To: design team
Subject: kick-off, home camera robot

A consumer brand wants a small camera robot that roams a flat while its owner is out, so that the owner can check the home, and see, talk to and play with a cat or dog by phone. We build it under contract, 100,000 a year, at a factory cost of no more than 48 dollars. It will sit in living rooms, so it needs a clean look with no screws in view.

What it has to do:
- Fit within 105 mm in length and width and 100 mm in height, to pass under sofas. Weigh no more than 360 g.
- Drive at 0.65 m/s, turn on the spot, and cross rug edges and door strips of 6 mm.
- Stop at a stair edge, on patrol or driven by its owner.
- Get up by itself when a pet knocks it over. Survive a 0.5 m fall onto a wooden floor.
- Send 1080p video, also in the dark without visible light, showing the face of a person seated 1.5 m away.
- Carry a play spot for cats, eye-safe to class 1 of IEC 60825-1.
- Run 3 hours of mixed use at an average of 3 W, from a 3.7 V supply, as the brand's battery approvals cover.
- Stream while charging in a 35 °C room.
- Keep working among pet hair. It needn't be watertight.

Given interfaces: the brand's dock supplies 5 V at 2 A through two springs 9 mm apart, which meet the robot 4.6 mm above the floor it stands on, and sends a 38 kHz infrared beacon. Recordings go on a microSD card, 15 x 11 x 1 mm, that the owner can change.

We have moulding, machining, presswork, painting, board assembly and final test in house. Regular suppliers cover castings, forgings, extrusions, powder metal, rubber, springs, glass, cut film and foam, motors, cells and standard hardware.

**Design reasoning**

**A thing that falls over and gets up**

Getting up unaided shapes everything else. A box on its side stays there; a ball with its weight low rolls back. I take a ball of 95 mm, its centre 41.2 mm above the floor, flattened below and with a short tail behind the crown. That makes it 89.2 mm high. I estimate 325 g, with the centre of mass 9 mm under the ball's centre. Lying on its side, it then has 3.19 N x 9 mm = 29 mN m to roll it back.

For running gear I compare three layouts. Two wheels and a castor are cheapest, but a castor of 10 mm has its axle 5 mm up and can't roll over a 6 mm edge. Four wheels need a drive to both axles on each side. A toothed belt round two wheels does that by itself, so I choose two short tracks. Their ends have a 9.2 mm radius, the axles stand 34.5 mm apart and the belts 35.6 mm. The belly rises ahead of them, to 8.3 mm at 28 mm from the middle, so a rug edge meets the belts first.

A tilting camera would need a motor, a pivot and a moving cable. To save their cost, the lens is fixed and the robot turns to aim it. A wide lens spreads its angles about evenly, so its 118 degrees across the diagonal give 118 x 9 / 18.4 = 58 degrees in height. Level, it would see up to 29 degrees; a seated face at 1.1 m height and 1.5 m away lies at 35. I lean it up by 12 degrees, so it sees up to 41.

**Drive and brakes**

Turning on the spot is the heaviest steady load. With a grip of 1 and even pressure, the floor resists with 3.19 N x 34.5 / 4 = 27.5 N mm. Over 35.6 mm that is 0.77 N a track, or 6.5 mN m at the belt's pitch radius of 8.37 mm. Braking at 3.5 m/s² takes 4.8 mN m a track for the mass and about 3 more for the rotors.

A flat 1400 KV brushless motor gives 6.8 mN m at its peak of 1 A, which it can't hold: too little to drive the sprocket directly. Through 4.5:1 I count on 12 mN m rated and 23 peak after losses. The 54-tooth wheel has a tip radius of 11.1 mm. On the drive shaft, 9.2 mm up, it would reach below the floor, so a 20-tooth middle gear lifts it 12.8 mm into the body.

Each side's gears, motor and wheels sit on one die-cast zinc frame. A moulded frame would be lighter, but I want weight low down anyway, and zinc keeps the gear centres and cools the motor. The shaft runs in two 3 x 6 x 2.5 mm ball bearings, one at the frame's plate and one inside the hollow sprocket. The belt's middle lies only 1.45 mm outside the outer bearing's centre, so the belt loads that bearing with only 1.4 times its pull. The belt has 37 teeth and no cords. It is cured as a round ring and stretched 3% over fixed centres, which saves a tensioner. Over each tooth, where the rubber is thickest, a groove 0.8 mm deep crosses its outside and leaves 1.7 mm. The teeth end 1.5 mm short of the belt's edges, and there it leaves only 0.8 mm. Walls round the tracks and shut gear cases are there to keep hair out.

Three infrared sensors look down from chin and flanks. The chin sensor leads the front axle by 20.6 mm. From a patrol speed of 0.25 m/s, braking takes 0.25² / (2 x 3.5) = 9 mm, plus about 1 mm of delay. I can't brake much harder: the centre of mass is some 32 mm up and 14 mm behind the front axle, so it tips at 9.81 x 14 / 32 = 4.3 m/s².

**Cell, ballast and boards**

3 W for 3 hours is 9 Wh. A stock 18650 cell of 3.7 V and 2.5 Ah holds 9.25 Wh, which leaves next to nothing for age, and such cells are commonly rated for charging only to 45 °C. I take one of 3 Ah, so 11.1 Wh, that may be charged up to 60 °C; it costs more. A made-to-order pouch would use the ball's room better, but the stock cell serves the cost. It lies crosswise, 14 mm ahead of the middle, on the chassis. Under the deck a 26 g sintered steel block adds weight low and forward.

The electronics need more board than one level holds: two boards of 54 x 46 mm laid end to end would measure 107 mm corner to corner, in a ball 91.4 mm wide inside. I stack them on a tray over the cell, drive board below and video above, with 8 mm spacers between. Vents would let in hair, so the processor's heat goes through a soft pad, an aluminium spreader and a foam-cored graphite bridge to a graphite foil in the cap.

**Three shells without a visible screw**

At this volume the shells are moulded, with 1.8 mm walls. Bowl and cap are white ABS. The band between them is dark polycarbonate, which passes infrared for the night lamps and hides what lies behind. The bowl's seam climbs from 14 degrees below the equator at the face to 21 above at the back. Drawn straight up, the core would leave no wall at the back, so bowl and visor leave their moulds leaning 15 degrees forward. Four screws under the belly hold the bowl, two under the cap hold the visor, and the cap snaps onto four catches on the tray.

In a fall of 0.5 m the robot brings 0.325 x 9.81 x 0.5 = 1.6 J. The chassis deck follows the bowl at 0.2 mm and backs it up. Yokes under the tray stop the cell if it lands on its crown.

Card socket, power switch and charging contacts share a small board above the belly, out of a pet's reach while the robot stands. The contacts are headed brass pins with their tips at 4.6 mm, the lowest points between the tracks. A class 1 laser module throws the play spot about a third of a metre ahead. The speaker sounds through eight holes under the tail, and the microphone listens through the crown.

**Leads, assembly and service**

No lead crosses a moving joint. The motors' eight-way leads and the floor sensors' leads rise to the drive board; a ribbon links the two boards. The cell's lead runs behind a wall of the chassis, away from the left motor's turning bell.

Each drive is built and closed as a unit. Ballast, drives, base board and floor sensors go under the chassis, which is lowered into the bowl so that the tracks pass through their slots. Then come cell, tray, boards and face, the cell's plug last, then visor and cap. To open it, the bowl comes off first, and a pick through holes in the tray frees the cap. Changing the cell means taking off cap, visor, face and tray too, which is slow. I accept that for the clean shell.

**Where it stands against the memo**

- Size: met, 95 x 95 x 89.2 mm of 105 x 105 x 100. Mass: 325 of 360 g by estimate. That leaves under a tenth, so it isn't shown until a full set of parts is weighed.
- Speed: met at 3.7 V. 883 rpm x 52.6 mm is 0.77 m/s, and the controller holds it to 0.65. At the end of a charge, with the cell at 3 V, it falls at least in proportion, so to 0.77 x 3 / 3.7 = 0.62 or less: missed there unless the motor is wound faster, which has to be worked out against its torque, then tested.
- Turning on the spot: met by the sum, 6.5 of 12 mN m.
- 6 mm edges: missed at a crawl on smooth floors, where I estimate 4 mm for a plain belt with a grip of 0.5. With a run-up, to be tested. The ribs between the belts' grooves are there to hook on the edge; whether 0.8 mm is deep enough, how loud they run and whether they then climb 6 mm is to be tested.
- Stairs: met by the sum on patrol if it meets the edge squarely, 10 of 20.6 mm. At a slant of about 40 degrees the sensors lead the nearer front wheel by only 5 mm, so there it is missed, 10 of 5 mm: one belt end can pass the edge before it stops; whether it then holds is to be tested. Missed too above about 0.35 m/s, so the owner can drive it over an edge. For both, two more floor sensors, one ahead of each belt, must look at least 75 mm past the front axle: at 0.65 m/s, to which the drive is held, braking takes 0.65² / (2 x 3.5) = 60 mm and the delay 3, which leaves 12 for a dusty floor or a slower sensor. Where they sit, with windows, boards and leads of their own, has to be worked out, and whether they read a dark floor that far ahead is to be tested. Nothing looks down behind it, so it may reverse only onto the dock.
- Getting up: to be tested. From back, sides and crown it should roll back unaided. Tipped far forward it can rest on chin and belt ends, and needs a short forward pulse from the tracks.
- Fall: to be tested.
- Video: the module captures 1080p; whether processor and radio send it without breaks is to be tested. The seated face is met on paper, 35 of 41 degrees. Night view to be tested through the visor.
- Play spot: eye safety isn't shown by a class 1 module alone. It is made for 3 V and fed from a 3.3 V rail, so its driver must keep it under class 1's 0.39 mW even with one fault, and the finished robot has to be measured to IEC 60825-1 before release. How bright the spot is through the dark visor is to be tested.
- Talking to the pet: speaker and microphone are in; how clearly they carry through the shell is to be tested.
- Running time: met by the sum, 11.1 / 3 = 3.7 hours with a new cell. That leaves 2.1 Wh to lose with age, so it lasts until the cell is down to 81%. With 2.5 Ah it would be 3.1 hours, and an aged cell would miss it.
- 3.7 V supply: met, one cell. Whether the brand's approvals cover this type has to be asked.
- Streaming on the dock at 35 °C: met on paper. I estimate 17 K of warming inside, so 52 °C. Charger and cell both work to 60; with a cell rated to 45, charging would have to pause while it streams. The charger is set to stop at 57 by the cell's thermistor; the warming itself is to be tested.
- Hair: to be tested.
- Dock: met in position, 9 mm apart and 4.6 mm up. Homing on the beacon to be tested.
- Card: met, 15 x 11 mm through a door of 15.6 x 14.6 mm in the belly.
- No screws in view: met while it stands.
- Cost: not costed, so the 48 dollars stay open until parts and assembly are added up, before release. The fixed camera, the stock cell, the belt without a tensioner and wheels and gears that are alike on both sides serve it.

**What release waits for**

The model below doesn't have the forward floor sensors yet. Its release waits for them, as a robot falling downstairs can hit someone, and for a test of the charger's cut-out, as a cell charged too hot can catch fire. It also waits for the laser's measurement, for the costing and for the grooved belts to climb 6 mm on trial: if the belts fail, larger wheels would change frames and bowl.

design.py (build123d, millimetres) builds the pieces and their assembly, and ends with product, the parts list, where each made piece names the folder of its shop programs. Its other words: bodies: what moves as one, the first standing still; joins: how the copies of a body hold; joints: a tree, each at 0 in the pose drawn; holds_by: the pair that keeps a setting, or hand, or load; stops: copies that meet at the end of a range; couples: gears, screws, belts and cables; followers: pushed along until they touch; rolls: how it runs on the floor; cables: drawn only; order: each copy with the way it comes from, and how far; show: about six seconds of the product at work; along: threaded on before the wire is fixed; yearly: how many are made in a year; spec: the ratings, loads, sizes and flows of such a product; drives: what moves each axis. Part 1 of 3:

FILE: design.py
import functools
import math

from build123d import *


# The face looks toward -y, the robot's left is +x. Shells and frames are drawn about the floor point under the ball's centre.
SIDES = (1, -1)
DRAFT, LEAD_IN = 0.6, 0.3
PILOT_D, CLEAR_D, BOSS_D, CORE_D, PILOT_DEPTH = 1.6, 2.3, 4.6, 2.6, 5.3  # for 2 mm thread-forming screws
ZINC_PILOT_D = 1.8
SQUEEZE, PIN_PRESS, PRESS = 0.08, 0.02, 0.01  # on the diameter: hubs in plastic, pins in zinc, light presses
PLAY = 0.3  # between moulded pieces that only meet

# ---- Ball
BALL_R, BALL_Z, WALL, FLOOR = 47.5, 41.2, 1.8, 1.9
INNER_R = BALL_R - WALL
CENTRE = Vector(0, 0, BALL_Z)
SEAM_STEP, SEAM_GAP = 15, 0.04  # degrees
LOWER_SEAM = (-14.3, -12.4, -8, -2.9, 1, 3.4, 5, 7.3, 11.7, 16, 19, 20.5, 21)  # latitudes, from the face round to the back
UPPER_SEAM = (39.5, 40.1, 41.1, 41.5, 40.3, 37.6, 34.2, 30.4, 28.7, 29.8, 31.8, 33.2, 33.7)

# ---- Bowl
BOWL_TILT = 15  # bowl and visor leave their moulds leaning forward
BOWL_WAY = Vector(0, 0, 1).rotate(Axis.X, BOWL_TILT)
BOWL_DRAFT = BOWL_TILT + 2  # upright holes and pads in them
BELLY_X = (0, 12, 18, 24, 30, 36, 50)
BELLY = {0: (5.2, 5.2, 5.2, 5, 5, 5, 5), 14: (5.6, 6.8, 7.8, 7.6, 6.6, 6.4, 6.2), 28: (8.3, 9.6, 11.2, 12.6, 12.2, 10.6, 9),
         42: (15.4, 17, 17.6, 17.2, 16, 14.6, 13), 56: (27, 27, 26, 24, 22, 21, 20)}  # y: heights of the underside at BELLY_X
BELLY_EDGE_R = 1.5
SLOT_Z = 9
TRACK_SLOT = ((10.9, -26.2), (22.7, -26.2), (22.7, -21.3), (24.2, -19.8), (24.2, -13.3), (22.7, -11.8), (22.7, 13.3), (24.2, 14.8), (24.2, 21.3), (22.7, 22.8),
              (22.7, 29.4), (10.9, 29.4), (10.9, 24), (5.9, 24), (5.9, 12.8), (10.9, 12.8))  # it widens at the hubs; the notch takes the drive shaft's end
BOWL_SCREWS = [(s * 27.3, y) for s in SIDES for y in (-10.5, 10.5)]
BOWL_SEAT_Z, BOWL_PAD_Z, BOWL_PAD_D, BOWL_SOCKET = 8, 9.6, 7.2, 0.6
DROPS = ((0, -37.1, 0), (35.5, -5.8, 90), (-35.5, -5.8, -90))  # x, y and turn of the chin and flank recesses
RECESS, RECESS_R, RECESS_Z, RECESS_WALL, RECESS_ROOF = (10, 3.6), 1.5, 15.2, 1.2, 1.9
PANE_T, EYE_D, EYES, BAFFLE = 1, 2.4, [(s * 2, 0) for s in SIDES], (9.6, 4.8, 1.8)  # emitter and receiver each look through a hole of their own
CARD_Y, CARD_DOOR, CARD_DOOR_Z = -11.9, (14.6, 15.6), 6
DOOR_REBATE, DOOR_LIP, DOOR_PAD = (1.6, 1.2), (0.5, 0.6), (2.8, 0.35)  # width and depth
DOOR_TAB, DOOR_SCOOP = (3, 3, 0.85), 3  # the plug's pull tab, and the room for a nail ahead of it
BUTTON_Y, BUTTON_D, BUTTON_Z, BUTTON_SEAT_Z, SWITCH_TRAVEL = 7, 5, 5.4, 7.3, 0.25
BUTTON_TRAVEL = PLAY + SWITCH_TRAVEL
CONTACTS, CONTACT_D, CONTACT_TIP_R, CONTACT_HEAD = [(s * 4.5, 1.5) for s in SIDES], 3, 0.6, (4.4, 1)  # over the dock's two springs
CONTACT_TIP_Z = 4.6  # the lowest points between the tracks

# ---- Visor
LOWER_LIP_R, LOWER_LIP_T, LOWER_LIP_DEG = 45.45, 1, 2.2
UPPER_LIP_R, UPPER_LIP_DEG = (43.9, 45.55), 3
LENS_LAT, RANGE_LAT = 12, 28
LENS_SEAT, RANGE_SEAT = ((5.2, 45), (6.65, 47.5)), ((2.2, 44.5), (5.4, 47.7))  # cones: radius, distance from the ball's centre
RANGE_FLAT_W = 43.6  # the ranging window's back is square to the sensor: as a wedge it turns the beam from 12 to 2 degrees up
GLUE = 0.03
GLASS_D, GLASS_T, GLASS_W, APERTURE_R = 9, 0.7, 46.3, 4.1
TAB_NOTCH_AT, TAB_NOTCH = (-11.4, 69.5), (2.2, 6.2)
LUGS, LUG_Z, LUG_T, LUG_W = [(s * 32, 1.5) for s in SIDES], 66.1, 1.6, 5.6

# ---- Cap
CAP_TILT = 32  # it leaves its mould, and goes on, leaning back
CAP_WAY = Vector(0, 0, 1).rotate(Axis.X, -CAP_TILT)
CROWN_R, CROWN_RISE, CROWN_END = 260, 4, 56
NECK = {75: (1, 35.6, 76, -0.4), 90: (0, 36.6, 73, -0.45), 105: (0, 38.2, 71.6, -0.36), 120: (0, 38.5, 75.2, -0.05), 135: (0, 40.5, 79.1, 0.25),
        150: (0, 42.8, 83.3, 0.42), 165: (0, 44, 86.6, 0.48), 180: (0, 44.4, 87.8, 0.5)}  # longitude: offset at the seam; radius, height and slope at the tail's edge
TAIL_R, TAIL_Y, TAIL_FROM = 35.8, 8, (28, 76)  # the tail's tip is blunted to this circle, from that y and z on, so that it neither cuts nor chips
MIC_AT, MIC_PORT_D, MIC_SOCKET_D, MIC_SOCKET_L, MIC_SLANT = (0, 1.9, 87.2), 1.5, 6, 5.5, 34.8
SPEAKER_AT, SPEAKER_RING, SPEAKER_STEP = (0, 27.7, 79.3), (8.8, 9.8), 1.5
GRILLE_D, GRILLE_PITCH, GRILLE_UP = 1.5, 2.6, 7.8
CATCH_Y, CATCH_Z, TAB_X, TAB, TAB_BACK, TAB_TIP, TAB_WINDOW = (-13, 10.6), 60, 30.2, (1.1, 9.8), 0.55, 2.4, (7, 2)
ANTENNA, ANTENNA_LAT = (26, 9, 0.2), 60
FOIL_T, FOIL_OUTLINE = 0.1, ((6, -21.4), (6, -30), (27, -27), (27, -5), (20, 3), (12, 3), (12, -11.5))  # seen as the cap goes on, from the speaker; clear of the antenna

# ---- Tracks: an x is a distance from the middle, an axle is (y, z)
TRACK_X, BELT_W, BELT_R, WHEEL_R, WHEELBASE = 17.8, 8.6, 9.2, 7.6, 34.5
BELT_SHOULDER, GROOVE_R = (2.2, 0.7), 0.8  # the grooves' ribs hook on rug edges and door strips
BELT_TEETH, SPROCKET_TEETH, TOOTH_R, TOOTH_AT, TOOTH_W, TOOTH_PLAY = 37, 16, 0.8, 7.5, 5.6, 0.15
BELT_PITCH = 2 * WHEELBASE / (BELT_TEETH - SPROCKET_TEETH)
PITCH_R = SPROCKET_TEETH * BELT_PITCH / math.tau  # 8.37: the middle of the band, where it bends without stretching
BELT_STRETCH = 0.03  # it is cured as a round ring, so much shorter than it sits: 2 N of tension, and no oval to spring back to
SPROCKET = (18, BELT_R)
IDLER, TRACK_MIDDLE = (SPROCKET[0] - WHEELBASE, BELT_R), SPROCKET[0] - WHEELBASE / 2
WHEEL_X, RIM_W, WHEEL_RIM_R, DISH, WHEEL_WEB_X, WHEEL_CUP_R, HUB_R, HUB_X = (13.6, 22), 1.2, 6.4, 0.8, 19.8, 5.2, 2.5, 23.8
IDLER_WAIST_R, IDLER_BOSS_D, IDLER_BOSS_X = 6.5, 6, 16.4
AXLE_D, PIN_D, PIN_HEAD_T, RUN_PLAY, END_PLAY = 3, 2.5, 1, 0.1, 0.2
SHAFT_D, FLAT_AT, FLAT_L = AXLE_D + PRESS / 2, 1, 3.7  # ground to k5 for the bearings

# ---- Gears and motors. The motor's pinion, the compound gear's and the head of the drive shaft have the same teeth.
# The middle gear lifts the big wheel into the bowl, so that nothing of the drive hangs below the belly's lowest line.
MODULE, BACKLASH, PRESSURE_ANGLE = 0.4, 0.04, 20
PINION_TEETH, PINION_SHIFT, WHEEL_TEETH, MIDDLE_TEETH = 12, 0.3, 54, 20
MIDDLE_FROM, MOTOR_FROM, MOTOR_LEAN = MODULE * (PINION_TEETH + MIDDLE_TEETH) / 2, MODULE * (PINION_TEETH + WHEEL_TEETH) / 2, 50
MIDDLE, COMPOUND = ((SPROCKET[0], SPROCKET[1] + k * MIDDLE_FROM) for k in (1, 2))
MOTOR = tuple(Vector(COMPOUND) + Vector(0, MOTOR_FROM).rotate(Axis.Z, MOTOR_LEAN))[:2]
WHEEL_GEAR_X, MIDDLE_X, HEAD_X, PINION_L, THRUST_D, MIDDLE_BOSS_X = (4.6, 7.2), (7.7, 10.8), (7.8, 11), 3, 3.8, 10.4
WEB_R, WEB_DEPTH = (2.6, 8.8), 1.2  # the big wheel is cored
MOTOR_D, MOTOR_L, MOTOR_BASE, MOTOR_PILOT_D, MOTOR_SHAFT_D, MOTOR_FLAT, MOTOR_HOLES = 18, 10.3, 2.8, 6.2, 1.5, 0.5, 11
BEARING_D, BEARING_W, BEARING_RING_D, BEARING_GAP, BEARING_PLAY = 6, 2.5, 4, 1.2, 0.02  # MR63; the outer rings slide in
DOWEL_D, GEAR_PIN, MIDDLE_PIN = 2, (3, 10), (WHEEL_GEAR_X[1] + END_PLAY, 6)  # inner end and length

# ---- Track frames but for the side block. They are zinc: that keeps the gear centres, cools the motors and puts weight low.
DIE_DRAFT = 1.2
PLATE_X, PLATE_Z, SPIGOT_D, LIP_D, LIP_T, PILOT_PLAY = (11.4, 13), 6.2, 7.7, 5.2, 0.8, 0.05
SEAT_X = PLATE_X[0] + 2 * BEARING_W + BEARING_GAP
SPIGOT_X = SEAT_X + LIP_T
FLAT_X = (SPIGOT_X + PLAY, SPIGOT_X + PLAY + FLAT_L)
HOOD_R, HOOD_Z, HOOD_X = (10.1, 11.3), 14.5, 23.3
BLOCK_X, BLOCK_Z, BLOCK_L, BLOCK_GAP, BLOCK_WALL, SKIRT_X, SKIRT_Z = 21.9, (2.9, 13.4), 22, 0.5, 2.8, 21, 1.9
FRAME_SCREWS, EAR_T, EAR_X, EAR_END = (-28.8, 30.3), 1.6, 20.8, 2.4
GUSSET_AT, GUSSET = 6.1, (3.4, 3)
EARS = ((FRAME_SCREWS[0] - EAR_END, IDLER[0] - 4), (SPROCKET[0] + 4, FRAME_SCREWS[1] + EAR_END))
CASE_X, CASE_R, CASE_WALL, NOSE_R = 7.5, (11.55, 8), 1.1, (3.2, 4)
COVER_T, COVER_FLOOR_X, COVER_PINION_R, COVER_LUG_R = 1.1, 4.2, 3.6, 2.2
COVER_SCREWS = ((28.5, 32.5), (5.2, 14.5))  # the lower lugs back the base board against the push on the button

# ---- Chassis
DECK_Z, DECK_T, DECK_GAP, DECK_RIM = BELT_R + HOOD_R[1], 1.6, 0.2, (1.3, 26)
DECK_TOP = DECK_Z + DECK_T
DECK_R = [math.sqrt((INNER_R - DECK_GAP) ** 2 - (BALL_Z - z) ** 2) for z in (DECK_Z, DECK_TOP)]  # its edge follows the bowl, and bears on it in a fall
DECK_OPENING_Y, MOTOR_OPENING_Y, PLUG_OPENING = (-1.7, 31.2), 17.4, (15.4, -5.6)
RIB_T, WIRE_NOTCH = 1.4, 2.4
WELL_X, WELL_T = 24.1, 1.4
WELL_EDGE = ((-24, 13.6), (-15, 10.4), (-6.5, 10.4), (-5.5, 7.8), (5.5, 7.8), (6.5, 10.4), (15, 10.4), (25, 14))
CELL_AT, CELL_D, CELL_L, SADDLE_X, SADDLE_Z = (-14, 31.6), 18.6, 68, 20, 29  # an 18650 cell with its protection board; it lies forward, for climbing steps
CELL_STOP, CELL_STOPS, CELL_PAD, YOKE_X, YOKE = 6.5, (-2, 2, 5.4), (44, 8, 1.6), 28, (15, 5)
GUARD_T, GUARD_Y, CELL_LEAD_X = 1.6, (-3.5, 22), 26.8  # the cell's lead runs between this wall and the tray's post, out of reach of the left motor's turning bell
TRAY_SCREWS = [(s * x, y) for s in SIDES for x, y in ((14.2, -26), (30.5, 19.5))]
LASER_AT, LASER_D, LASER_L, LASER_DIP = (-11, -35, 36), 6, 10.5, 2  # the visor bends it 4 degrees further down: the spot lies 0.33 m ahead, in the camera's view
LASER_WAY = Vector(0, -1, 0).rotate(Axis.X, LASER_DIP)
BALLAST_W, BALLAST_Y, BALLAST_Z, BALLAST_HOLE_D, BALLAST_SCREWS = 21.8, (-31.2, -6.8), 12.7, 5.2, ((0, -27.8), (0, -23))  # low and forward: it rights the robot
BASE_Z, BASE_T, BASE_W, BASE_Y, BASE_SCREWS, BASE_RIB_Y = 11.5, 0.8, 19.6, (-25, 9.4), [(s * 6.5, -22.4) for s in SIDES], -4.1
DROP_Z, DROP_T, DROP_SCREW, DROP_PEG_D = 18.4, 0.8, (8.4, 2.9), 2.1
DROP_OUTLINE = ((4, -2.3), (11, 0.6), (11, 5.4))

# ---- Tray and boards
TRAY_R, TRAY_Z, TRAY_T, TRAY_Y, LEAD_NOTCH = 40.5, 42, 1.6, (-23.2, 30), (14, 3.4)
TRAY_TOP = TRAY_Z + TRAY_T
ARM_ROOT, ARM_END = (27.3, 29.2, 31.4, 7, TRAY_TOP), (27.8, 29.4, 30.25, 4.2, 64.4)  # x of back, face and barb; width; z
BARB_H, BARB_LEAD, BARB_RAMP = 2.2, 1.9, 8  # they lock, and bear 50 N each; with the bowl off, a pick frees them through the holes under them
CARRIER_SCREW, CARRIER_Y, CARRIER_BLOCK = (27, 46.3), -31, (4.6, 7, 5.4)
BOARD_W, BOARD_Y, BOARD_T, BOARD_HOLE_D = 54, (-17, 29), 1.2, 2.2
BOARD_SCREWS, BOARD_PILOT_Z = [(s * 17, y) for y in (15, -6) for s in SIDES], 41.4
GUIDE_X, GUIDE_PLAY = 25.9, 0.1  # a rib on each visor post runs in a notch of both boards
DRIVE_Z, SPACER_D, SPACER_L, SPACER_PILOT, SPACER_HOLE_D = 48, 4.35, 8, (2.8, 1.4), 3
MAIN_Z = DRIVE_Z + BOARD_T + SPACER_L
SOC_AT, SOC, SOC_PAD_T, HEAT_BRIDGE = (0, 12), (10, 10, 0.9), 1.5, (12, 8, 27.5)
SPREADER_T, SPREADER_RISE, SPREADER_BEND, SPREADER_KNEE, SPREADER_TOP, SPREADER_FEET = 0.8, 2.1, 45, 9.5, (16, 22), (41, 8)
RECEIVERS = [(s * 6, 24.6) for s in SIDES]
ANTENNA_SOCKET_AT, FLEX_SOCKET_AT = (-23.9, 7), (0, -13.4)

# ---- Front carrier: u across, v up and w out along the lens, from the ball's centre
FACE = Plane(CENTRE, x_dir=(1, 0, 0), z_dir=Vector(0, -1, 0).rotate(Axis.X, -LENS_LAT))
CARRIER_W, CARRIER_R, TUNNEL_WALL = (31.5, 33), 45.2, 1.25
CARRIER_OUTLINE = ((24.4, -7), (24.4, 15), (17, 19.5))
CAMERA_W, CAMERA_BOARD, CAMERA_SCREWS, LENS_D, LENS_W, COLLAR_D, COLLAR_W = 24.5, (22, 14, 1), [(s * 8.7, 0) for s in SIDES], 10, 44.6, 13.4, 43.1
LENS_NOSE = (5, 1.1)  # it reaches into the bezel, which then leaves the whole field free
SEAL_D, SEAL_T = 16, 3
HEART_AT, HEART = (14.5, 7.7), ((0, -6.2), (3.6, -3), (5.5, 1), (5, 4.6), (2.6, 6), (0, 4))
ICONS, ICON = ((-19.6, 10), (-11.8, 10)), 6.5
NIGHT_LAMPS, NIGHT_LAMP_D = [(s * 15, -2.8) for s in SIDES], 5.4
MOUTH_R = 43.8  # the diffusers lie on the tunnels' mouths, close behind the visor
FACE_BOARD_W, FACE_BOARD_T, FACE_SCREWS, FACE_NOTCH = 28.9, 1, [(s * 21, -3.3) for s in SIDES], (11.4, 7.2)
FACE_OUTLINE = ((24, -6.4), (24, 14.6), (17, 19.2))
FILM_T = 0.2
RANGER_AT, RANGER, RANGER_TUNNEL, RANGER_BOARD, RANGER_KEY_D = (0, 13), (4.4, 2.4, 1), (8.6, 5.8), (11.4, 7, 1), 1.2
RANGER_EYES, RANGER_GASKET, RANGER_EYE_D = [(s * 1.5, 0) for s in SIDES], (6.8, 3.8, 1), 1.8  # foam parts emitter from receiver, from the sensor to the window
HEADER_PITCH, HEADER_PIN, HEADER_H, RECEPTACLE_H = 2.54, (0.64, 6), 3.7, 7.3
RANGER_W = FACE_BOARD_W + FACE_BOARD_T + HEADER_H + RECEPTACLE_H  # its board lies on the tunnel's mouth, and the sensor 0.7 behind the window

# ---- Connectors: JST SH (1 mm pitch) and XH (2.5 mm)
SH_SOCKET, XH_SOCKET, PLUG_OUT = (4.25, 2.9), (7, 6.1), 2  # depth and height
CARD = (11, 15, 1)  # microSD
FLEX_SOCKET, FLEX_STACK, SWITCH, CARD_SOCKET = (7.1, 3.8, 2.3), 3, (4.2, 3.2, 1.6, 0.9), (13.6, 15.4, 1.9)
PORT_SETBACK = 0.7
PORT_X, PORT_FRONT, PORT_BACK = BOARD_W / 2 - PORT_SETBACK, BOARD_Y[0] + PORT_SETBACK, BOARD_Y[1] - PORT_SETBACK
DRIVE_PORTS = {"right motor": (8, -20.4, PORT_BACK, 180), "base": (12, -6.2, PORT_BACK, 180), "cell": (3, 7.9, PORT_BACK, 180), "left motor": (8, 20.4, PORT_BACK, 180),
               "left drop": (4, PORT_X, DROPS[1][1], 90), "right drop": (4, -PORT_X, DROPS[2][1], -90), "chin drop": (4, 3, PORT_FRONT, 0),
               "laser": (2, -4.5, PORT_FRONT, 0), "drive link": (12, 17.5, PORT_FRONT, 0)}  # ways, x and y of the mouth, turn
MAIN_PORTS = {"main link": DRIVE_PORTS["drive link"]}
TOP_PORTS = {"speaker": (2, 22.5, 5.5, -90), "microphone": (2, -9.5, -6.2, 180), "main face": (8, -13, -13.2, 0)}  # upright; x and y of the middle
BASE_PORT, FACE_PORT = (12, 0, -3.3, 180), (8, -11.5, 18.4, 180)

# ---- Speaker and microphone capsule, as sold
SPEAKER_D, SPEAKER_H, SPEAKER_RIM, SPEAKER_RIM_H, SPEAKER_TRAY, SPEAKER_FLOOR, SPEAKER_CUP = 20, 4, 1.6, 0.5, 2, 14.6, 10
MIC_D, MIC_H, MIC_PITCH = 4, 1.7, 1.7

UP, DOWN = (Align.CENTER, Align.CENTER, Align.MIN), (Align.CENTER, Align.CENTER, Align.MAX)
CUT, KEEP = Mode.SUBTRACT, Mode.INTERSECT


# ---- Features that many pieces share
def tan(degrees):
    return math.tan(math.radians(degrees))


def both_sides(half):
    """A closed outline from its right half."""
    return [*half, *((-x, y) for x, y in reversed(half) if x)]


def posts(spots, d, root, end, draft=DRAFT, mode=Mode.ADD, on=Plane.XY):
    """Round posts or holes that measure d at their end and widen toward their root."""
    wide, plane = d / 2 + abs(end - root) * tan(draft), Plane(on.offset(root).origin, on.x_dir, on.z_dir * (end - root))
    one = Solid.make_cone(wide, d / 2, abs(end - root), plane) if draft else Solid.make_cylinder(d / 2, abs(end - root), plane)
    add([one.translate(on.x_dir * x + on.y_dir * y) for x, y in spots], mode=mode)


def pilots(spots, mouth, end, on=Plane.XY, d=PILOT_D):
    """Cored holes for thread-forming screws."""
    posts(spots, d - abs(end - mouth) * tan(DRAFT), mouth, end, mode=CUT, on=on)


def drafted(sketch, amount, draft=DRAFT, mode=Mode.ADD):
    """Extrudes a sketch, and leans its walls in by the draft."""
    for face in sketch.faces():
        way = face.normal_at() * amount
        prism = Solid.extrude(face, way)
        walls = [f for f in prism.faces() if abs(f.normal_at().dot(way)) < 1e-3]
        add(prism.draft(walls, Plane(face.center(), z_dir=way), draft), mode=mode)


def ribs(spots, size, root, end, mode=Mode.ADD):
    """Drafted upright ribs that measure size at their root."""
    with BuildSketch(Plane.XY.offset(root)) as foot:
        with Locations(*spots):
            Rectangle(*size)
    drafted(foot.sketch, end - root, mode=mode)


def turned(*profile, mode=Mode.ADD, on=Plane.XY):
    """Revolves a profile of (radius, height) about the plane's normal."""
    section = Face(Wire.make_polygon([on.from_local_coords((r, 0, z)) for r, z in profile]))
    revolve(section, Axis(on.origin, on.z_dir), mode=mode)


def frame_at(point, way):
    return Plane(point, x_dir=(1, 0, 0), z_dir=way)


# ---- The skin
def on_ball(lon, lat, r=BALL_R):
    return CENTRE + Vector(0, -r, 0).rotate(Axis.X, -lat).rotate(Axis.Z, lon)


def all_round(point):
    """A closed, symmetric curve through point(k) at every SEAM_STEP from the face to the back."""
    half = [point(k) for k in range(180 // SEAM_STEP + 1)]
    points = [Vector(-p.X, p.Y, p.Z) for p in half[:0:-1]] + half[:-1]
    return Wire([Edge.make_spline(points, periodic=True, parameters=list(range(len(points) + 1)))])


@functools.cache
def ball(r):
    return Solid.make_sphere(r, Plane(CENTRE, x_dir=(0, 1, 0)))


@functools.cache
def under(seam, lift=0):
    """All that lies below a seam, raised by lift degrees."""
    ring = lambda r, z: all_round(lambda k: on_ball(k * SEAM_STEP, 0, r) + Vector(0, 0, z))
    cone = lambda r: all_round(lambda k: on_ball(k * SEAM_STEP, seam[k] + lift, r))
    return Solid.make_loft([ring(5, 24 if seam is UPPER_SEAM else 0), cone(30), cone(140), ring(160, -120)], ruled=True)


@functools.cache
def crown(inset):
    """The ball's forehead, running on into the long arc of the tail."""
    r, big = BALL_R - inset, CROWN_R - inset
    side = Plane(CENTRE, x_dir=Vector(0, 1, 0).rotate(Axis.X, CROWN_RISE), z_dir=(-1, 0, 0))
    end = (CROWN_END, r - big + math.sqrt(big**2 - CROWN_END**2))
    with BuildPart() as dome:
        with BuildSketch(side):
            with BuildLine():
                RadiusArc((-r, 0), (0, r), r)
                RadiusArc((0, r), end, big)
                Polyline(end, (CROWN_END, 0), (-r, 0))
            make_face()
        revolve(axis=Axis(CENTRE, side.x_dir))
    return dome.part


@functools.cache
def neck(inset):
    """The hollow flank under the tail: it leaves the ball at the seam and flares to the tail's edge."""
    def point(k, z):
        lon, lat = k * SEAM_STEP, math.radians(UPPER_SEAM[k])
        r0, z0, m0 = BALL_R * math.cos(lat), BALL_Z + BALL_R * math.sin(lat), -0.85 * math.tan(lat)
        out, r1, z1, m1 = NECK.get(lon, (2, r0 - 1, z0 + 6, -0.4))
        r0, h = r0 + out, z1 - z0
        u = min(max((z - z0) / h, 0), 1)
        r = (1 + 2 * u) * (1 - u) ** 2 * r0 + u * (1 - u) ** 2 * h * m0 + u * u * (3 - 2 * u) * r1 + u * u * (u - 1) * h * m1
        slope = 6 * u * (1 - u) * (r1 - r0) / h + (1 - u) * (1 - 3 * u) * m0 + u * (3 * u - 2) * m1
        return on_ball(lon, 0, r + slope * (z - z0 - u * h) - inset * math.hypot(1, slope)) + Vector(0, 0, z - BALL_Z)
    return Solid.make_loft([all_round(lambda k: point(k, z)) for z in range(53, 93, 3)])


@functools.cache
def cap_body(inset):
    return crown(inset) & neck(inset)


@functools.cache
def belly(lift):
    """What lies under the bowl's underside, raised by lift."""
    def section(y):
        line = [(x, y, z + lift) for x, z in zip(BELLY_X, BELLY[abs(y)])]
        line = [(-x, y, z) for x, y, z in line[:0:-1]] + line
        below = Wire.make_polygon([line[-1], (BELLY_X[-1], y, -20), (-BELLY_X[-1], y, -20), line[0]], close=False)
        return Wire([Edge.make_spline(line, parameters=[p[0] for p in line]), *below.edges()])
    return Solid.make_loft([section(y) for y in sorted({*BELLY, *(-y for y in BELLY)})])


@functools.cache
def bowl_room(out=0):
    """The bowl's inside: a ball up to the mould's parting, a drafted wall above it."""
    r, high = INNER_R + out, 14
    with BuildPart() as room:
        with BuildSketch(Plane(CENTRE, x_dir=BOWL_WAY.cross(Vector(1, 0, 0)), z_dir=(1, 0, 0))):
            with BuildLine():
                RadiusArc((r, 0), (0, -r), r)
                Polyline((0, -r), (0, high), (r + high * tan(1.5 * DRAFT), high), (r, 0))
            make_face()
        revolve(axis=Axis(CENTRE, BOWL_WAY))
        add(belly(FLOOR - out), mode=CUT)
    return room.part


def recesses(grow=0, roof=0):
    """The three drop sensors' recesses; their rear walls lean, so that the mould can leave."""
    lean = BOWL_TILT / 2 + DRAFT
    with BuildSketch(Plane.XY.offset(RECESS_Z + roof)) as ceilings:
        for x, y, turn in DROPS:
            with Locations((x, y)):
                RectangleRounded(RECESS[0] + 2 * grow, RECESS[1] + 2 * grow, RECESS_R + grow, rotation=turn)
    return [Solid.extrude_taper(face, Vector(0, 0, -11).rotate(Axis.X, lean), -lean) for face in ceilings.sketch.faces()]


def card_door(grow=0, tab=0):
    """The card door's outline, grown, with a tab of that length at its front."""
    with BuildSketch(Plane.XY.offset(CARD_DOOR_Z)) as door:
        with Locations((0, CARD_Y)):
            RectangleRounded(CARD_DOOR[0] + 2 * grow, CARD_DOOR[1] + 2 * grow, 1.5 + grow)
        if tab:
            with Locations((0, CARD_Y - CARD_DOOR[1] / 2)):
                RectangleRounded(DOOR_TAB[0] + 2 * grow, 2 * (tab + grow), 0.5 + grow)
    return door.sketch


def door_layer(grow, low, high, tab=0):
    """That outline between two heights above the underside."""
    with BuildPart() as layer:
        extrude(card_door(grow, tab), amount=6, dir=BOWL_WAY, both=True)
        add(belly(high), mode=KEEP)
        add(belly(low), mode=CUT)
    return layer.part


@functools.cache
def bowl_blank():
    """The bowl with its pads and recesses, before its openings."""
    with BuildPart() as pads:
        posts(BOWL_SCREWS, BOWL_PAD_D, 4, BOWL_PAD_Z + BOWL_SOCKET, BOWL_DRAFT)
        posts([(0, BUTTON_Y)], BUTTON_D + 2.6, 4, BUTTON_SEAT_Z, BOWL_DRAFT)
        add(recesses(RECESS_WALL, RECESS_ROOF))
        add(door_layer(DOOR_PAD[0], FLOOR / 2, FLOOR + DOOR_PAD[1], DOOR_TAB[1] + DOOR_SCOOP))
    with BuildPart() as bowl:
        add(ball(BALL_R))
        add(belly(0), mode=CUT)
        fillet(bowl.faces().sort_by(Axis.Z)[0].edges(), BELLY_EDGE_R)
        add(under(LOWER_SEAM), mode=KEEP)
        add(bowl_room() - pads.part, mode=CUT)
        add(recesses(), mode=CUT)
        posts(BOWL_SCREWS, 4.2, 3, BOWL_SEAT_Z, BOWL_DRAFT, CUT)  # screw heads
        posts(BOWL_SCREWS, BOSS_D + 2 * RUN_PLAY, BOWL_PAD_Z + 1, BOWL_PAD_Z, BOWL_DRAFT, CUT)  # sockets that locate the chassis
    return bowl.part


@functools.cache
def bowl_openings():
    with BuildPart() as openings:
        add(door_layer(DOOR_REBATE[0], -1, DOOR_REBATE[1], DOOR_TAB[1] + DOOR_SCOOP))
        with BuildSketch(Plane.XY.offset(SLOT_Z)) as slots:
            Polygon(*TRACK_SLOT, align=None)
            fillet(slots.vertices(), 0.8)
            mirror(about=Plane.YZ)
        extrude(amount=7, dir=BOWL_WAY, both=True)
        extrude(card_door(), amount=4, dir=BOWL_WAY, both=True)
        with BuildSketch(Plane.XY.offset(RECESS_Z)):
            for x, y, turn in DROPS:
                with Locations(Location((x, y), turn)):
                    with Locations(*EYES):
                        Circle(EYE_D / 2)
        extrude(amount=RECESS_ROOF + 0.5, dir=BOWL_WAY, both=True)
        posts(BOWL_SCREWS, CLEAR_D, BOWL_PAD_Z, BOWL_SEAT_Z, BOWL_DRAFT)
        posts([(0, BUTTON_Y)], BUTTON_D + 0.3, 5, BUTTON_SEAT_Z, BOWL_DRAFT)
        posts(CONTACTS, CONTACT_D + 2 * PLAY, 5, BUTTON_SEAT_Z, BOWL_DRAFT)
    return openings.part


def make_bowl():
    with BuildPart() as bowl:
        add(bowl_blank())
        add(bowl_openings(), mode=CUT)
    return bowl.part


def make_card_plug():
    shoulder, inside = DOOR_REBATE[0] - RUN_PLAY, FLOOR + DOOR_PAD[1]
    with BuildPart() as lip:  # it keeps the plug from falling out
        add(door_layer(DOOR_LIP[0], inside, inside + DOOR_LIP[1]))
        chamfer(lip.faces().sort_by(SortBy.AREA)[-2:].sort_by(Axis.Z)[-1].edges(), 0.7 * DOOR_LIP[1])
    with BuildPart() as plug:
        add(door_layer(shoulder, 0, DOOR_TAB[2], DOOR_TAB[1]))  # a nail gets under its tab
        add(door_layer(shoulder, DOOR_TAB[2] / 2, DOOR_REBATE[1]))  # the shoulder keeps it from going in
        add(door_layer(SQUEEZE / 2, DOOR_REBATE[1] / 2, inside + DOOR_LIP[1] / 4))
        add(lip.part)
    return plug.part


def make_drop_window():
    with BuildPart() as window:
        with BuildSketch():
            RectangleRounded(RECESS[0] - 0.4, RECESS[1] - 0.6, RECESS_R - 0.2)
        extrude(amount=PANE_T)
    return window.part


def make_baffle():
    with BuildPart() as baffle:
        with BuildSketch():
            with Locations((0, 0.4)):
                RectangleRounded(*BAFFLE[:2], 1.8)
            with Locations(*EYES):
                Circle(EYE_D / 2 + 0.1, mode=CUT)
        extrude(amount=BAFFLE[2])
    return baffle.part


def make_button():
    reach = BASE_Z - SWITCH[2] - SWITCH[3] - PLAY - BUTTON_SEAT_Z  # no tolerance leaves the switch pressed
    with BuildPart() as button:
        Cylinder(BUTTON_D / 2, BUTTON_SEAT_Z - BUTTON_Z, align=DOWN)
        fillet(button.edges().sort_by(Axis.Z)[0], 0.4)
        Cylinder(BUTTON_D / 2 + 1, 1, align=UP)  # the flange that keeps it in
        Cylinder(1.2, reach, align=UP)
    return button.part


def make_contact():
    with BuildPart() as contact:
        Cylinder(CONTACT_D / 2, BASE_Z - CONTACT_TIP_Z, align=DOWN)
        fillet(contact.edges().sort_by(Axis.Z)[0], CONTACT_TIP_R)
        Cylinder(CONTACT_HEAD[0] / 2, CONTACT_HEAD[1], align=DOWN)
    return contact.part


def seat(cone, lat=90, play=0):
    """The conical seat of a window, on the ray through the visor at that latitude."""
    (r0, w0), (r1, w1) = cone
    way = on_ball(0, lat, 1) - CENTRE
    return Solid.make_cone(r0 - play, r1 - play, w1 - w0, frame_at(CENTRE + way * w0, way))


def lug_outline():
    with BuildSketch(Plane.XY.offset(LUG_Z)) as outline:
        with Locations(*((x + math.copysign(4, x), y) for x, y in LUGS)):
            SlotCenterToCenter(8, LUG_W)
    return outline.sketch


@functools.cache
def visor_room():
    low = frame_at(CENTRE - BOWL_WAY * 2, BOWL_WAY)
    return ball(INNER_R) & Solid.make_cone(LOWER_LIP_R - LOWER_LIP_T, LOWER_LIP_R - LOWER_LIP_T - 60 * tan(2 * DRAFT), 60, low)


def make_visor():
    with BuildPart() as lower_lip:
        posts([(0, 0)], 2 * LOWER_LIP_R, -4, 9, 0, on=frame_at(CENTRE, BOWL_WAY))
        add(under(LOWER_SEAM, 1), mode=KEEP)
        add(under(LOWER_SEAM, -LOWER_LIP_DEG), mode=CUT)
    with BuildPart() as lugs:
        extrude(lug_outline(), amount=LUG_T / BOWL_WAY.Z, dir=BOWL_WAY)
        add(ball(UPPER_LIP_R[1] - 0.2), mode=KEEP)
        posts(LUGS, CLEAR_D, LUG_Z, LUG_Z + LUG_T, BOWL_DRAFT, CUT)
    with BuildPart() as visor:
        add(ball(BALL_R) & under(UPPER_SEAM, -SEAM_GAP))
        add(ball(UPPER_LIP_R[1]) & under(UPPER_SEAM, UPPER_LIP_DEG))
        add(under(LOWER_SEAM, SEAM_GAP), mode=CUT)
        add(lower_lip.part)
        add(visor_room() & under(UPPER_SEAM, -UPPER_LIP_DEG), mode=CUT)
        add(ball(UPPER_LIP_R[0]), mode=CUT)
        add(lugs.part)
        with BuildSketch(frame_at((0, *TAB_NOTCH_AT), BOWL_WAY)):  # the cap's front tabs pass the upper lip here
            with Locations(*((s * TAB_X, 0) for s in SIDES)):
                Rectangle(*TAB_NOTCH)
        extrude(amount=4, both=True, mode=CUT)
        add([seat(LENS_SEAT, LENS_LAT), seat(RANGE_SEAT, RANGE_LAT)], mode=CUT)
    return visor.part


def make_bezel():
    glass_r = GLASS_D / 2 + RUN_PLAY
    with BuildPart() as bezel:
        turned((APERTURE_R, 45.3), (7, 45.3), (7, 47.1), (5.8, 47.1), (5.45, 46.8), (5.1, 47.1), (glass_r, 47.1), (glass_r, GLASS_W), (APERTURE_R, GLASS_W))
        add(seat(LENS_SEAT, play=GLUE).translate(-CENTRE), mode=KEEP)
    return bezel.part


def make_lens_window():
    with BuildPart() as glass:
        Cylinder(GLASS_D / 2, GLASS_T, align=UP)
    return glass.part


def make_ranging_window():
    with BuildPart() as window:
        Sphere(BALL_R, rotation=(90, 0, 0))
        add(seat(RANGE_SEAT, play=GLUE).translate(-CENTRE), mode=KEEP)
        split(bisect_by=Plane.XY.rotated((RANGE_LAT - LENS_LAT, 0, 0)).offset(RANGE_FLAT_W))
    return window.part


def at_catch(y):
    """The ledge of a catch: square to the way the cap goes on."""
    return frame_at((0, y, CATCH_Z), CAP_WAY)


def tab_windows():
    with BuildPart() as windows:
        with Locations(*(at_catch(y).location * Pos(0, -TAB_BACK) for y in CATCH_Y)):
            Box(2 * BALL_R, *TAB_WINDOW, align=UP)
    return windows.part


def grille_plane():
    """It stands in the speaker's front chamber and looks out under the tail."""
    speaker = frame_at(SPEAKER_AT, CAP_WAY)
    return frame_at(speaker.from_local_coords((0, SPEAKER_RING[0] / 2, GRILLE_UP)), speaker.y_dir)


def speaker_chamber(mode=Mode.ADD):
    posts([(0, 0)], 2 * SPEAKER_RING[0] - 0.4, 0, 20, mode=mode, on=frame_at(SPEAKER_AT, CAP_WAY))


def grille():
    with BuildPart() as holes:
        with BuildSketch(grille_plane()):
            with GridLocations(GRILLE_PITCH, GRILLE_PITCH, 4, 2):
                Circle(GRILLE_D / 2)
        extrude(amount=SPEAKER_D / 2)
    return holes.part


def make_cap():
    speaker, mic = frame_at(SPEAKER_AT, CAP_WAY), frame_at(MIC_AT, CAP_WAY)
    with BuildPart() as inside:
        posts([(0, 0)], 2 * SPEAKER_RING[1], 20, 0, on=speaker)
        with BuildSketch(speaker.offset(-SPEAKER_STEP)) as guides:
            with PolarLocations(SPEAKER_D / 2 + 0.3, 3, 90):
                Rectangle(2, 1)
            with Locations((0, SPEAKER_RING[1] - 0.5)):
                Rectangle(4 * GRILLE_PITCH, 3.6)  # here the chamber joins the wall, round the grille
        drafted(guides.sketch, 20, -DRAFT)
        speaker_chamber(CUT)
        posts([(0, 0)], SPEAKER_D + PLAY, -SPEAKER_STEP, 0, 0, CUT, speaker)
        posts([(0, 0)], MIC_SOCKET_D + 2.2, 6, -MIC_SOCKET_L, on=mic)
        posts([(0, 0)], MIC_SOCKET_D - 0.2, -MIC_SOCKET_L, 6, mode=CUT, on=mic)
        for y in CATCH_Y:
            with BuildSketch(at_catch(y).offset(-TAB_TIP)) as tabs:
                with Locations(*((s * TAB_X, -TAB_BACK) for s in SIDES)):
                    Rectangle(*TAB)
            drafted(tabs.sketch, 26, -DRAFT)
        add(tab_windows(), mode=CUT)
        add(cap_body(WALL / 2), mode=KEEP)
    with BuildPart() as tip:
        with Locations((0, *TAIL_FROM)):
            Box(2 * BALL_R, BALL_R, BALL_R, align=(Align.CENTER, Align.MIN, Align.MIN))
        posts([(0, TAIL_Y)], 2 * TAIL_R, 0, 3 * BALL_R, 0, CUT)
    with BuildPart() as cap:
        add(cap_body(0))
        add(tip.part, mode=CUT)
        add(cap_body(WALL), mode=CUT)
        add(under(UPPER_SEAM), mode=CUT)
        add(inside.part)
        posts([(0, 0)], MIC_PORT_D, -2, 5, 0, CUT, mic)
        add(grille(), mode=CUT)
    return cap.part


def make_mic_boot():
    with BuildPart() as boot:
        posts([(0, 0)], MIC_SOCKET_D, -MIC_SOCKET_L, 3, 0)
        split(bisect_by=Plane.XY.rotated((MIC_SLANT, 0, 0)), keep=Keep.BOTTOM)  # it seals on the crown
        posts([(0, 0)], MIC_D - 0.3, -MIC_SOCKET_L, MIC_H - MIC_SOCKET_L, 0, CUT)
        posts([(0, 0)], MIC_PORT_D, -MIC_SOCKET_L, 3, 0, CUT)
    return boot.part


def make_antenna():
    with BuildPart() as foil:
        Sphere(INNER_R, rotation=(90, 0, 0))
        Sphere(INNER_R - ANTENNA[2], rotation=(90, 0, 0), mode=CUT)
        Box(*ANTENNA[:2], BALL_R, align=UP, mode=KEEP)
    return foil.part


def make_heat_foil():
    with BuildPart() as foil:
        with BuildSketch(frame_at(SPEAKER_AT, CAP_WAY)):
            Polygon(*both_sides(FOIL_OUTLINE), align=None)
        extrude(amount=BALL_R / 2, both=True)
        add(crown(WALL) - crown(WALL + FOIL_T), mode=KEEP)
    return foil.part


# ---- Tracks and drives. Wheels and gears lie along z, which runs outward from the robot's middle.
def make_belt():
    """As it sits on the wheels; about the sprocket's middle, x up and y forward."""
    (wide, deep), half, middle = BELT_SHOULDER, BELT_W / 2, Vector(0, WHEELBASE / 2)
    with BuildSketch(Plane.XZ) as section:
        with BuildLine():
            Polyline((BELT_R - deep, -half), (WHEEL_R, -half), (WHEEL_R, half), (BELT_R - deep, half))
            Line((BELT_R, wide - half), (BELT_R, half - wide))
            for s in SIDES:
                TangentArc((BELT_R, s * (half - wide)), (BELT_R - deep, s * half), tangent=(0, s))
        make_face()
    places = {TOOTH_AT: [], BELT_R: []}  # teeth inside, and a groove outside each of them
    for k in range(BELT_TEETH):
        end, way = divmod(k * BELT_PITCH, BELT_TEETH * BELT_PITCH / 2)  # along a run, then round a wheel
        for r, spots in places.items():
            spot = Vector(0, min(way, WHEELBASE)) + Vector(r, 0).rotate(Axis.Z, math.degrees(max(way - WHEELBASE, 0) / PITCH_R))
            spots.append(middle + (spot - middle).rotate(Axis.Z, 180 * end))
    with BuildPart() as belt:
        revolve(section.sketch, Axis((0, 0, 0), (0, 0, -1)), 180)
        extrude(section.sketch, amount=WHEELBASE, dir=(0, 1, 0))
        add(belt.part.rotate(Axis(middle, (0, 0, 1)), 180))
        with Locations(*places[TOOTH_AT]):
            Cylinder(TOOTH_R, TOOTH_W)
        with Locations(*places[BELT_R]):
            Cylinder(GROOVE_R, BELT_W + 1, mode=CUT)
    return belt.part


def wheel_face():
    """The outer face of both wheels, from the rim to the hub."""
    out = WHEEL_X[1]
    return (WHEEL_R, out - RIM_W), (WHEEL_R, out - 0.2), (WHEEL_R - 0.2, out), (WHEEL_RIM_R, out), (WHEEL_RIM_R - DISH, out - DISH), (HUB_R, out - DISH)


def flat_bore(z0, z1, d=AXLE_D, flat=FLAT_AT, play=-SQUEEZE / 2):
    with BuildSketch(Plane.XY.offset(z0)) as bore:
        Circle(d / 2 + play)
        split(bisect_by=Plane.YZ.offset(flat + play), keep=Keep.BOTTOM)
    extrude(bore.sketch, amount=z1 - z0, mode=CUT)


def make_sprocket():
    inner = WHEEL_X[0] + RIM_W / 2
    with BuildPart() as sprocket:
        turned((0, FLAT_X[0]), (HUB_R, FLAT_X[0]), (HUB_R + 0.3, WHEEL_WEB_X), (WHEEL_CUP_R - 0.1, WHEEL_WEB_X), (WHEEL_CUP_R, inner), (WHEEL_R, inner),
               *wheel_face(), (HUB_R, HUB_X - 0.3), (HUB_R - 0.3, HUB_X), (0, HUB_X))
        with BuildSketch(Plane.XY.offset(inner)):
            with PolarLocations(TOOTH_AT, SPROCKET_TEETH):
                Circle(TOOTH_R + TOOTH_PLAY)
        extrude(amount=WHEEL_X[1] - RIM_W - inner, mode=CUT)
        flat_bore(FLAT_X[0], FLAT_X[1] + RUN_PLAY)
    return sprocket.part


def make_idler():
    inner, bore, hub = WHEEL_X[0], (AXLE_D + 2 * RUN_PLAY) / 2, (IDLER_BOSS_X + RUN_PLAY, HUB_X - PIN_HEAD_T - RUN_PLAY)
    with BuildPart() as idler:
        turned((bore, hub[0] + 0.3), (bore + 0.3, hub[0]), (HUB_R + 0.3, hub[0]), (HUB_R + 0.4, WHEEL_WEB_X), (WHEEL_CUP_R - 0.1, WHEEL_WEB_X), (WHEEL_CUP_R, inner),
               (WHEEL_R, inner), (WHEEL_R, inner + RIM_W), (IDLER_WAIST_R, inner + RIM_W + 0.1), (IDLER_WAIST_R, WHEEL_X[1] - RIM_W - 0.1),
               *wheel_face(), (HUB_R, hub[1]), (bore, hub[1]))
    return idler.part


IDLER_PIN = ((0, 0), (PIN_D / 2 - 0.3, 0), (PIN_D / 2, 0.5), (PIN_D / 2, IDLER_BOSS_X - PLATE_X[0]), (AXLE_D / 2, IDLER_BOSS_X - PLATE_X[0]),
             (AXLE_D / 2, HUB_X - PIN_HEAD_T - PLATE_X[0]), (HUB_R, HUB_X - PIN_HEAD_T - PLATE_X[0]), (HUB_R, HUB_X - PLATE_X[0] - 0.3), (HUB_R - 0.3, HUB_X - PLATE_X[0]), (0, HUB_X - PLATE_X[0]))


def make_idler_pin():
    with BuildPart() as pin:
        turned(*IDLER_PIN)
    return pin.part


def teeth(count, z0, z1, shift=0, turn=0):
    """An involute spur gear; with turn 0 a tooth lies on x, with turn 0.5 a gap."""
    pitch, angle = MODULE * count / 2, math.radians(PRESSURE_ANGLE)
    base, root, tip = pitch * math.cos(angle), pitch - MODULE * (1.25 - shift), pitch + MODULE * (1 + shift)
    involute = lambda a: math.tan(a) - a
    half = lambda r: (math.pi / 2 + 2 * shift * math.tan(angle) - BACKLASH / MODULE) / count + involute(angle) - involute(math.acos(min(base / r, 1)))
    foot = max(base, root)
    with BuildSketch(Plane.XY.offset(z0)) as outline:
        with BuildLine():
            for k in range(count):
                at = lambda r, side, tooth=k: Vector(r, 0).rotate(Axis.Z, 360 * (tooth + turn) / count + side * math.degrees(half(r)))
                for s in SIDES:
                    ThreePointArc(at(foot, s), at((foot + tip) / 2, s), at(tip, s))
                    if foot > root:
                        Line(at(root, s), at(foot, s))
                Line(at(tip, -1), at(tip, 1))
                Line(at(root, 1), at(root, -1, k + 1))
        make_face()
    extrude(outline.sketch, amount=z1 - z0)


def make_pinion():
    with BuildPart() as pinion:
        teeth(PINION_TEETH, 0, PINION_L, PINION_SHIFT)
        flat_bore(0, PINION_L, MOTOR_SHAFT_D, MOTOR_FLAT, GLUE / 2)
    return pinion.part


def make_drive_shaft():
    """Its head is the last gear, and the collar behind it the shoulder for the bearings' inner rings."""
    r = SHAFT_D / 2
    with BuildPart() as shaft:
        teeth(PINION_TEETH, *HEAD_X, PINION_SHIFT)
        turned((0, HEAD_X[1]), (THRUST_D / 2, HEAD_X[1]), (THRUST_D / 2, PLATE_X[0]), (r, PLATE_X[0]), (r, FLAT_X[1] - LEAD_IN), (r - LEAD_IN, FLAT_X[1]), (0, FLAT_X[1]))
        with Locations((FLAT_AT, 0, FLAT_X[0])):
            Box(AXLE_D, AXLE_D, FLAT_L, align=(Align.MIN, Align.CENTER, Align.MIN), mode=CUT)
    return shaft.part


def make_bearing_spacer():
    return sleeve(BEARING_RING_D, AXLE_D + RUN_PLAY, BEARING_GAP)


def make_compound_gear():
    with BuildPart() as gear:
        teeth(WHEEL_TEETH, *WHEEL_GEAR_X, -PINION_SHIFT)
        teeth(PINION_TEETH, WHEEL_GEAR_X[1], HEAD_X[1], PINION_SHIFT)
        posts([(0, 0)], THRUST_D, HEAD_X[1], PLATE_X[0] - END_PLAY, 0)
        turned((WEB_R[0], 0), (WEB_R[1], 0), (WEB_R[1] - 0.2, WEB_DEPTH), (WEB_R[0] + 0.2, WEB_DEPTH), mode=CUT, on=Plane.XY.offset(WHEEL_GEAR_X[0]))
        Hole((DOWEL_D + RUN_PLAY) / 2)
    return gear.part


def make_middle_gear():
    """It runs between its boss and the big wheel's face."""
    with BuildPart() as gear:
        teeth(MIDDLE_TEETH, *MIDDLE_X, -PINION_SHIFT, 0.5)
        posts([(0, 0)], THRUST_D, MIDDLE_X[0], MIDDLE_PIN[0], 0)
        posts([(0, 0)], THRUST_D + 2 * PLAY, MIDDLE_X[1], MIDDLE_BOSS_X - END_PLAY, mode=CUT)
        Hole((DOWEL_D + RUN_PLAY) / 2)
    return gear.part

def pear(x, big, small):
    """Seen from the side: a circle round the compound gear, one round the motor's shaft, and their tangents."""
    touch = math.degrees(math.acos((big - small) / MOTOR_FROM))
    at = lambda axle, r, turn: Vector(axle) + Vector(0, r).rotate(Axis.Z, MOTOR_LEAN + turn)
    with BuildSketch(Plane.YZ.offset(x)) as outline:
        with BuildLine():
            for axle, r, way in ((COMPOUND, big, 180), (MOTOR, small, 0)):
                ThreePointArc(at(axle, r, touch), at(axle, r, way), at(axle, r, -touch))
            for s in SIDES:
                Line(at(COMPOUND, big, s * touch), at(MOTOR, small, s * touch))
        make_face()
    return outline.sketch


def case_outline(x, outside):
    """The gear case's inside or outside: round the big wheel and the motor's screws, with a nose round the drive shaft's head."""
    with BuildSketch(Plane.YZ.offset(x)) as outline:
        add(Plane.YZ.offset(x).to_local_coords(pear(x, *(r + CASE_WALL * outside for r in CASE_R))))
        SlotArc(Edge.make_line(SPROCKET, MIDDLE), 2 * NOSE_R[outside])
        for screw in COVER_SCREWS * outside:
            SlotArc(Edge.make_line(COMPOUND, screw), 2 * COVER_LUG_R)
    return outline.sketch


def hood_outline(x, r):
    with BuildSketch(Plane.YZ.offset(x)) as outline:
        with Locations((TRACK_MIDDLE, BELT_R)):
            SlotCenterToCenter(WHEELBASE, 2 * r)
        split(bisect_by=Plane.XZ.offset(-HOOD_Z), keep=Keep.BOTTOM)
    return outline.sketch


def skirt_relief(deep=1):
    """The room for the belt's teeth under the side block, behind its skirt; it goes on so deep below the floor."""
    with BuildPart() as relief:
        with BuildSketch(Plane.XZ.offset(-TRACK_MIDDLE)):
            Polygon((0, -deep), (SKIRT_X, -deep), (SKIRT_X, BLOCK_Z[0]), (0, BLOCK_Z[0] + SKIRT_X * tan(DIE_DRAFT)), align=None)
        extrude(amount=BLOCK_L / 2 + 1, both=True)
    return relief.part


def side_block():
    """Its skirt hides the belt's teeth, and keeps grit out of them."""
    root = PLATE_X[1]
    with BuildPart() as block:
        with BuildSketch(Plane.YZ.offset(root)) as outline:
            with Locations((TRACK_MIDDLE, SKIRT_Z)):
                Rectangle(BLOCK_L, BLOCK_Z[1] - SKIRT_Z, align=(Align.CENTER, Align.MIN))
            with Locations(IDLER, SPROCKET):
                Circle(WHEEL_R + BLOCK_GAP, mode=CUT)
        drafted(outline.sketch, BLOCK_X - root, DIE_DRAFT)
        add(skirt_relief(), mode=CUT)
    return block.part


def make_left_frame():
    inner, outer = PLATE_X
    side = Plane.YZ
    hood_end = math.sqrt(HOOD_R[1] ** 2 - (HOOD_Z - BELT_R) ** 2)
    front, rear, ear_z = EARS[0][0], EARS[1][1], DECK_Z - EAR_T - 0.2
    with BuildPart() as frame:
        with BuildSketch(side.offset(inner)) as plate:
            Polygon((IDLER[0] - 3.4, PLATE_Z), (SPROCKET[0] + 4, PLATE_Z), (SPROCKET[0] + hood_end, HOOD_Z), (rear, ear_z), (rear, DECK_Z),
                    (front, DECK_Z), (front, ear_z), (IDLER[0] - hood_end, HOOD_Z), align=None)
            fillet(plate.vertices().group_by(Axis.Y)[0], 3)
            with Locations(SPROCKET):
                Circle(NOSE_R[1])
        extrude(amount=outer - inner)
        extrude(case_outline(inner, True), amount=outer - inner)
        # gear case, and the boss of the middle gear's pin
        drafted(case_outline(inner, True), CASE_X - inner, DIE_DRAFT)
        drafted(case_outline(CASE_X, False), inner - CASE_X, DIE_DRAFT, CUT)
        pilots(COVER_SCREWS, CASE_X, outer, side, ZINC_PILOT_D)
        posts([MIDDLE], THRUST_D, inner, MIDDLE_BOSS_X, DIE_DRAFT, on=side)
        # hood over the belt, and the ears that bear on the deck
        drafted(hood_outline(outer, HOOD_R[1]) - hood_outline(outer, HOOD_R[0]), HOOD_X - outer, DIE_DRAFT)
        for y0, y1 in EARS:
            with BuildSketch(Plane.XZ.offset(-y1)):
                Polygon(*((x, DECK_Z - EAR_T + (x - TRACK_X) * tan(DRAFT)) for x in (outer, EAR_X)), (EAR_X, DECK_Z), (outer, DECK_Z), align=None)
            extrude(amount=y1 - y0)
        with BuildSketch(side.offset(outer)) as gussets:  # they fill the wedges between ears and hood, which would leave a feather edge in the die
            with Locations(*((TRACK_MIDDLE + s * (WHEELBASE / 2 + GUSSET_AT), ear_z) for s in SIDES)):
                Rectangle(*GUSSET)
            with Locations(IDLER, SPROCKET):
                Circle(sum(HOOD_R) / 2, mode=CUT)
        drafted(gussets.sketch, EAR_X - outer, DIE_DRAFT)
        posts([(TRACK_X, y) for y in FRAME_SCREWS], CLEAR_D, DECK_Z - EAR_T - 0.1, DECK_Z, 0, CUT)
        # side block between the wheels, cored from behind
        add(side_block())
        with BuildSketch(side.offset(inner)) as core:
            with Locations((TRACK_MIDDLE, sum(BLOCK_Z) / 2)):
                Rectangle(WHEELBASE - 2 * (WHEEL_R + BLOCK_GAP + BLOCK_WALL), BLOCK_Z[1] - BLOCK_Z[0] - 2 * BLOCK_WALL)
        drafted(core.sketch, BLOCK_X - BLOCK_WALL - inner, DIE_DRAFT, CUT)
        # bearing spigot with one bore for both bearings, which the nose leads into; idler boss; the seats of dowels and motor
        posts([SPROCKET], SPIGOT_D, outer, SPIGOT_X, DIE_DRAFT, on=side)
        posts([SPROCKET], LIP_D, inner, SPIGOT_X, 0, CUT, side)
        posts([SPROCKET], BEARING_D + BEARING_PLAY, inner, SEAT_X, 0, CUT, side)
        posts([IDLER], IDLER_BOSS_D, outer, IDLER_BOSS_X, DIE_DRAFT, on=side)
        posts([IDLER], PIN_D - PIN_PRESS, inner, IDLER_BOSS_X, 0, CUT, side)
        posts([COMPOUND, MIDDLE], DOWEL_D - PIN_PRESS, MIDDLE_BOSS_X, outer, 0, CUT, side)
        posts([MOTOR], MOTOR_PILOT_D + PILOT_PLAY, inner, outer, 0, CUT, side)
        posts([(MOTOR[0] + s * MOTOR_HOLES / 2, MOTOR[1]) for s in SIDES], CLEAR_D, inner, outer, 0, CUT, side)
    return frame.part


def make_right_frame():
    with BuildPart() as frame:
        mirror(make_left_frame(), about=Plane.YZ)
    return frame.part


def make_left_cover():
    """Flat over the nose and the motor's screws, dished over the big wheel and its pinion."""
    face, side = CASE_X - COVER_T, Plane.YZ
    with BuildPart() as cover:
        extrude(case_outline(CASE_X, True), amount=-COVER_T)
        drafted(pear(face, CASE_R[0] + CASE_WALL - RUN_PLAY, COVER_PINION_R + CASE_WALL - RUN_PLAY), COVER_FLOOR_X - CASE_X, DIE_DRAFT)
        drafted(pear(CASE_X, CASE_R[0], COVER_PINION_R), COVER_FLOOR_X - CASE_X, DIE_DRAFT, CUT)
        with BuildSketch(Plane((CASE_X, *MOTOR), (0, 1, 0), (1, 0, 0)).rotated((MOTOR_LEAN, 0, 0))):  # this lip and the gear pin locate it
            Circle(CASE_R[1] - 0.05)
            Circle(CASE_R[1] - 1.05, mode=CUT)
            split(bisect_by=Plane.XZ, keep=Keep.BOTTOM)
        extrude(amount=1)
        posts([COMPOUND], THRUST_D + 0.6, GEAR_PIN[0] - 1.2, WHEEL_GEAR_X[0] - END_PLAY, 0, on=side)
        posts([COMPOUND], DOWEL_D + RUN_PLAY, GEAR_PIN[0] - END_PLAY, WHEEL_GEAR_X[0], 0, CUT, side)
        posts(COVER_SCREWS, CLEAR_D, face, CASE_X, 0, CUT, side)
    return cover.part


def make_right_cover():
    with BuildPart() as cover:
        mirror(make_left_cover(), about=Plane.YZ)
    return cover.part


# ---- Chassis and tray
def drop_spots(across):
    """Under the deck, at each drop board: its screw (1) or its peg (-1). On the flanks the screws stand behind the cell."""
    return [tuple(Vector(x, y) + Vector(across * math.copysign(DROP_SCREW[0], turn), DROP_SCREW[1]).rotate(Axis.Z, turn))[:2] for x, y, turn in DROPS]


def wire_notches(z0, z1, drops=DROPS):
    with BuildSketch(Plane.XY.offset(z0)) as notches:
        for x, y, turn in drops:
            with Locations(Location((x, y), turn) * Pos(0, -4)):
                SlotCenterToCenter(8, WIRE_NOTCH, rotation=90)
    drafted(notches.sketch, z1 - z0, -DRAFT, CUT)


def cell_room(play):
    posts([CELL_AT], CELL_D + 2 * play, -CELL_L / 2 - PLAY, CELL_L / 2 + PLAY, 0, CUT, Plane.YZ)
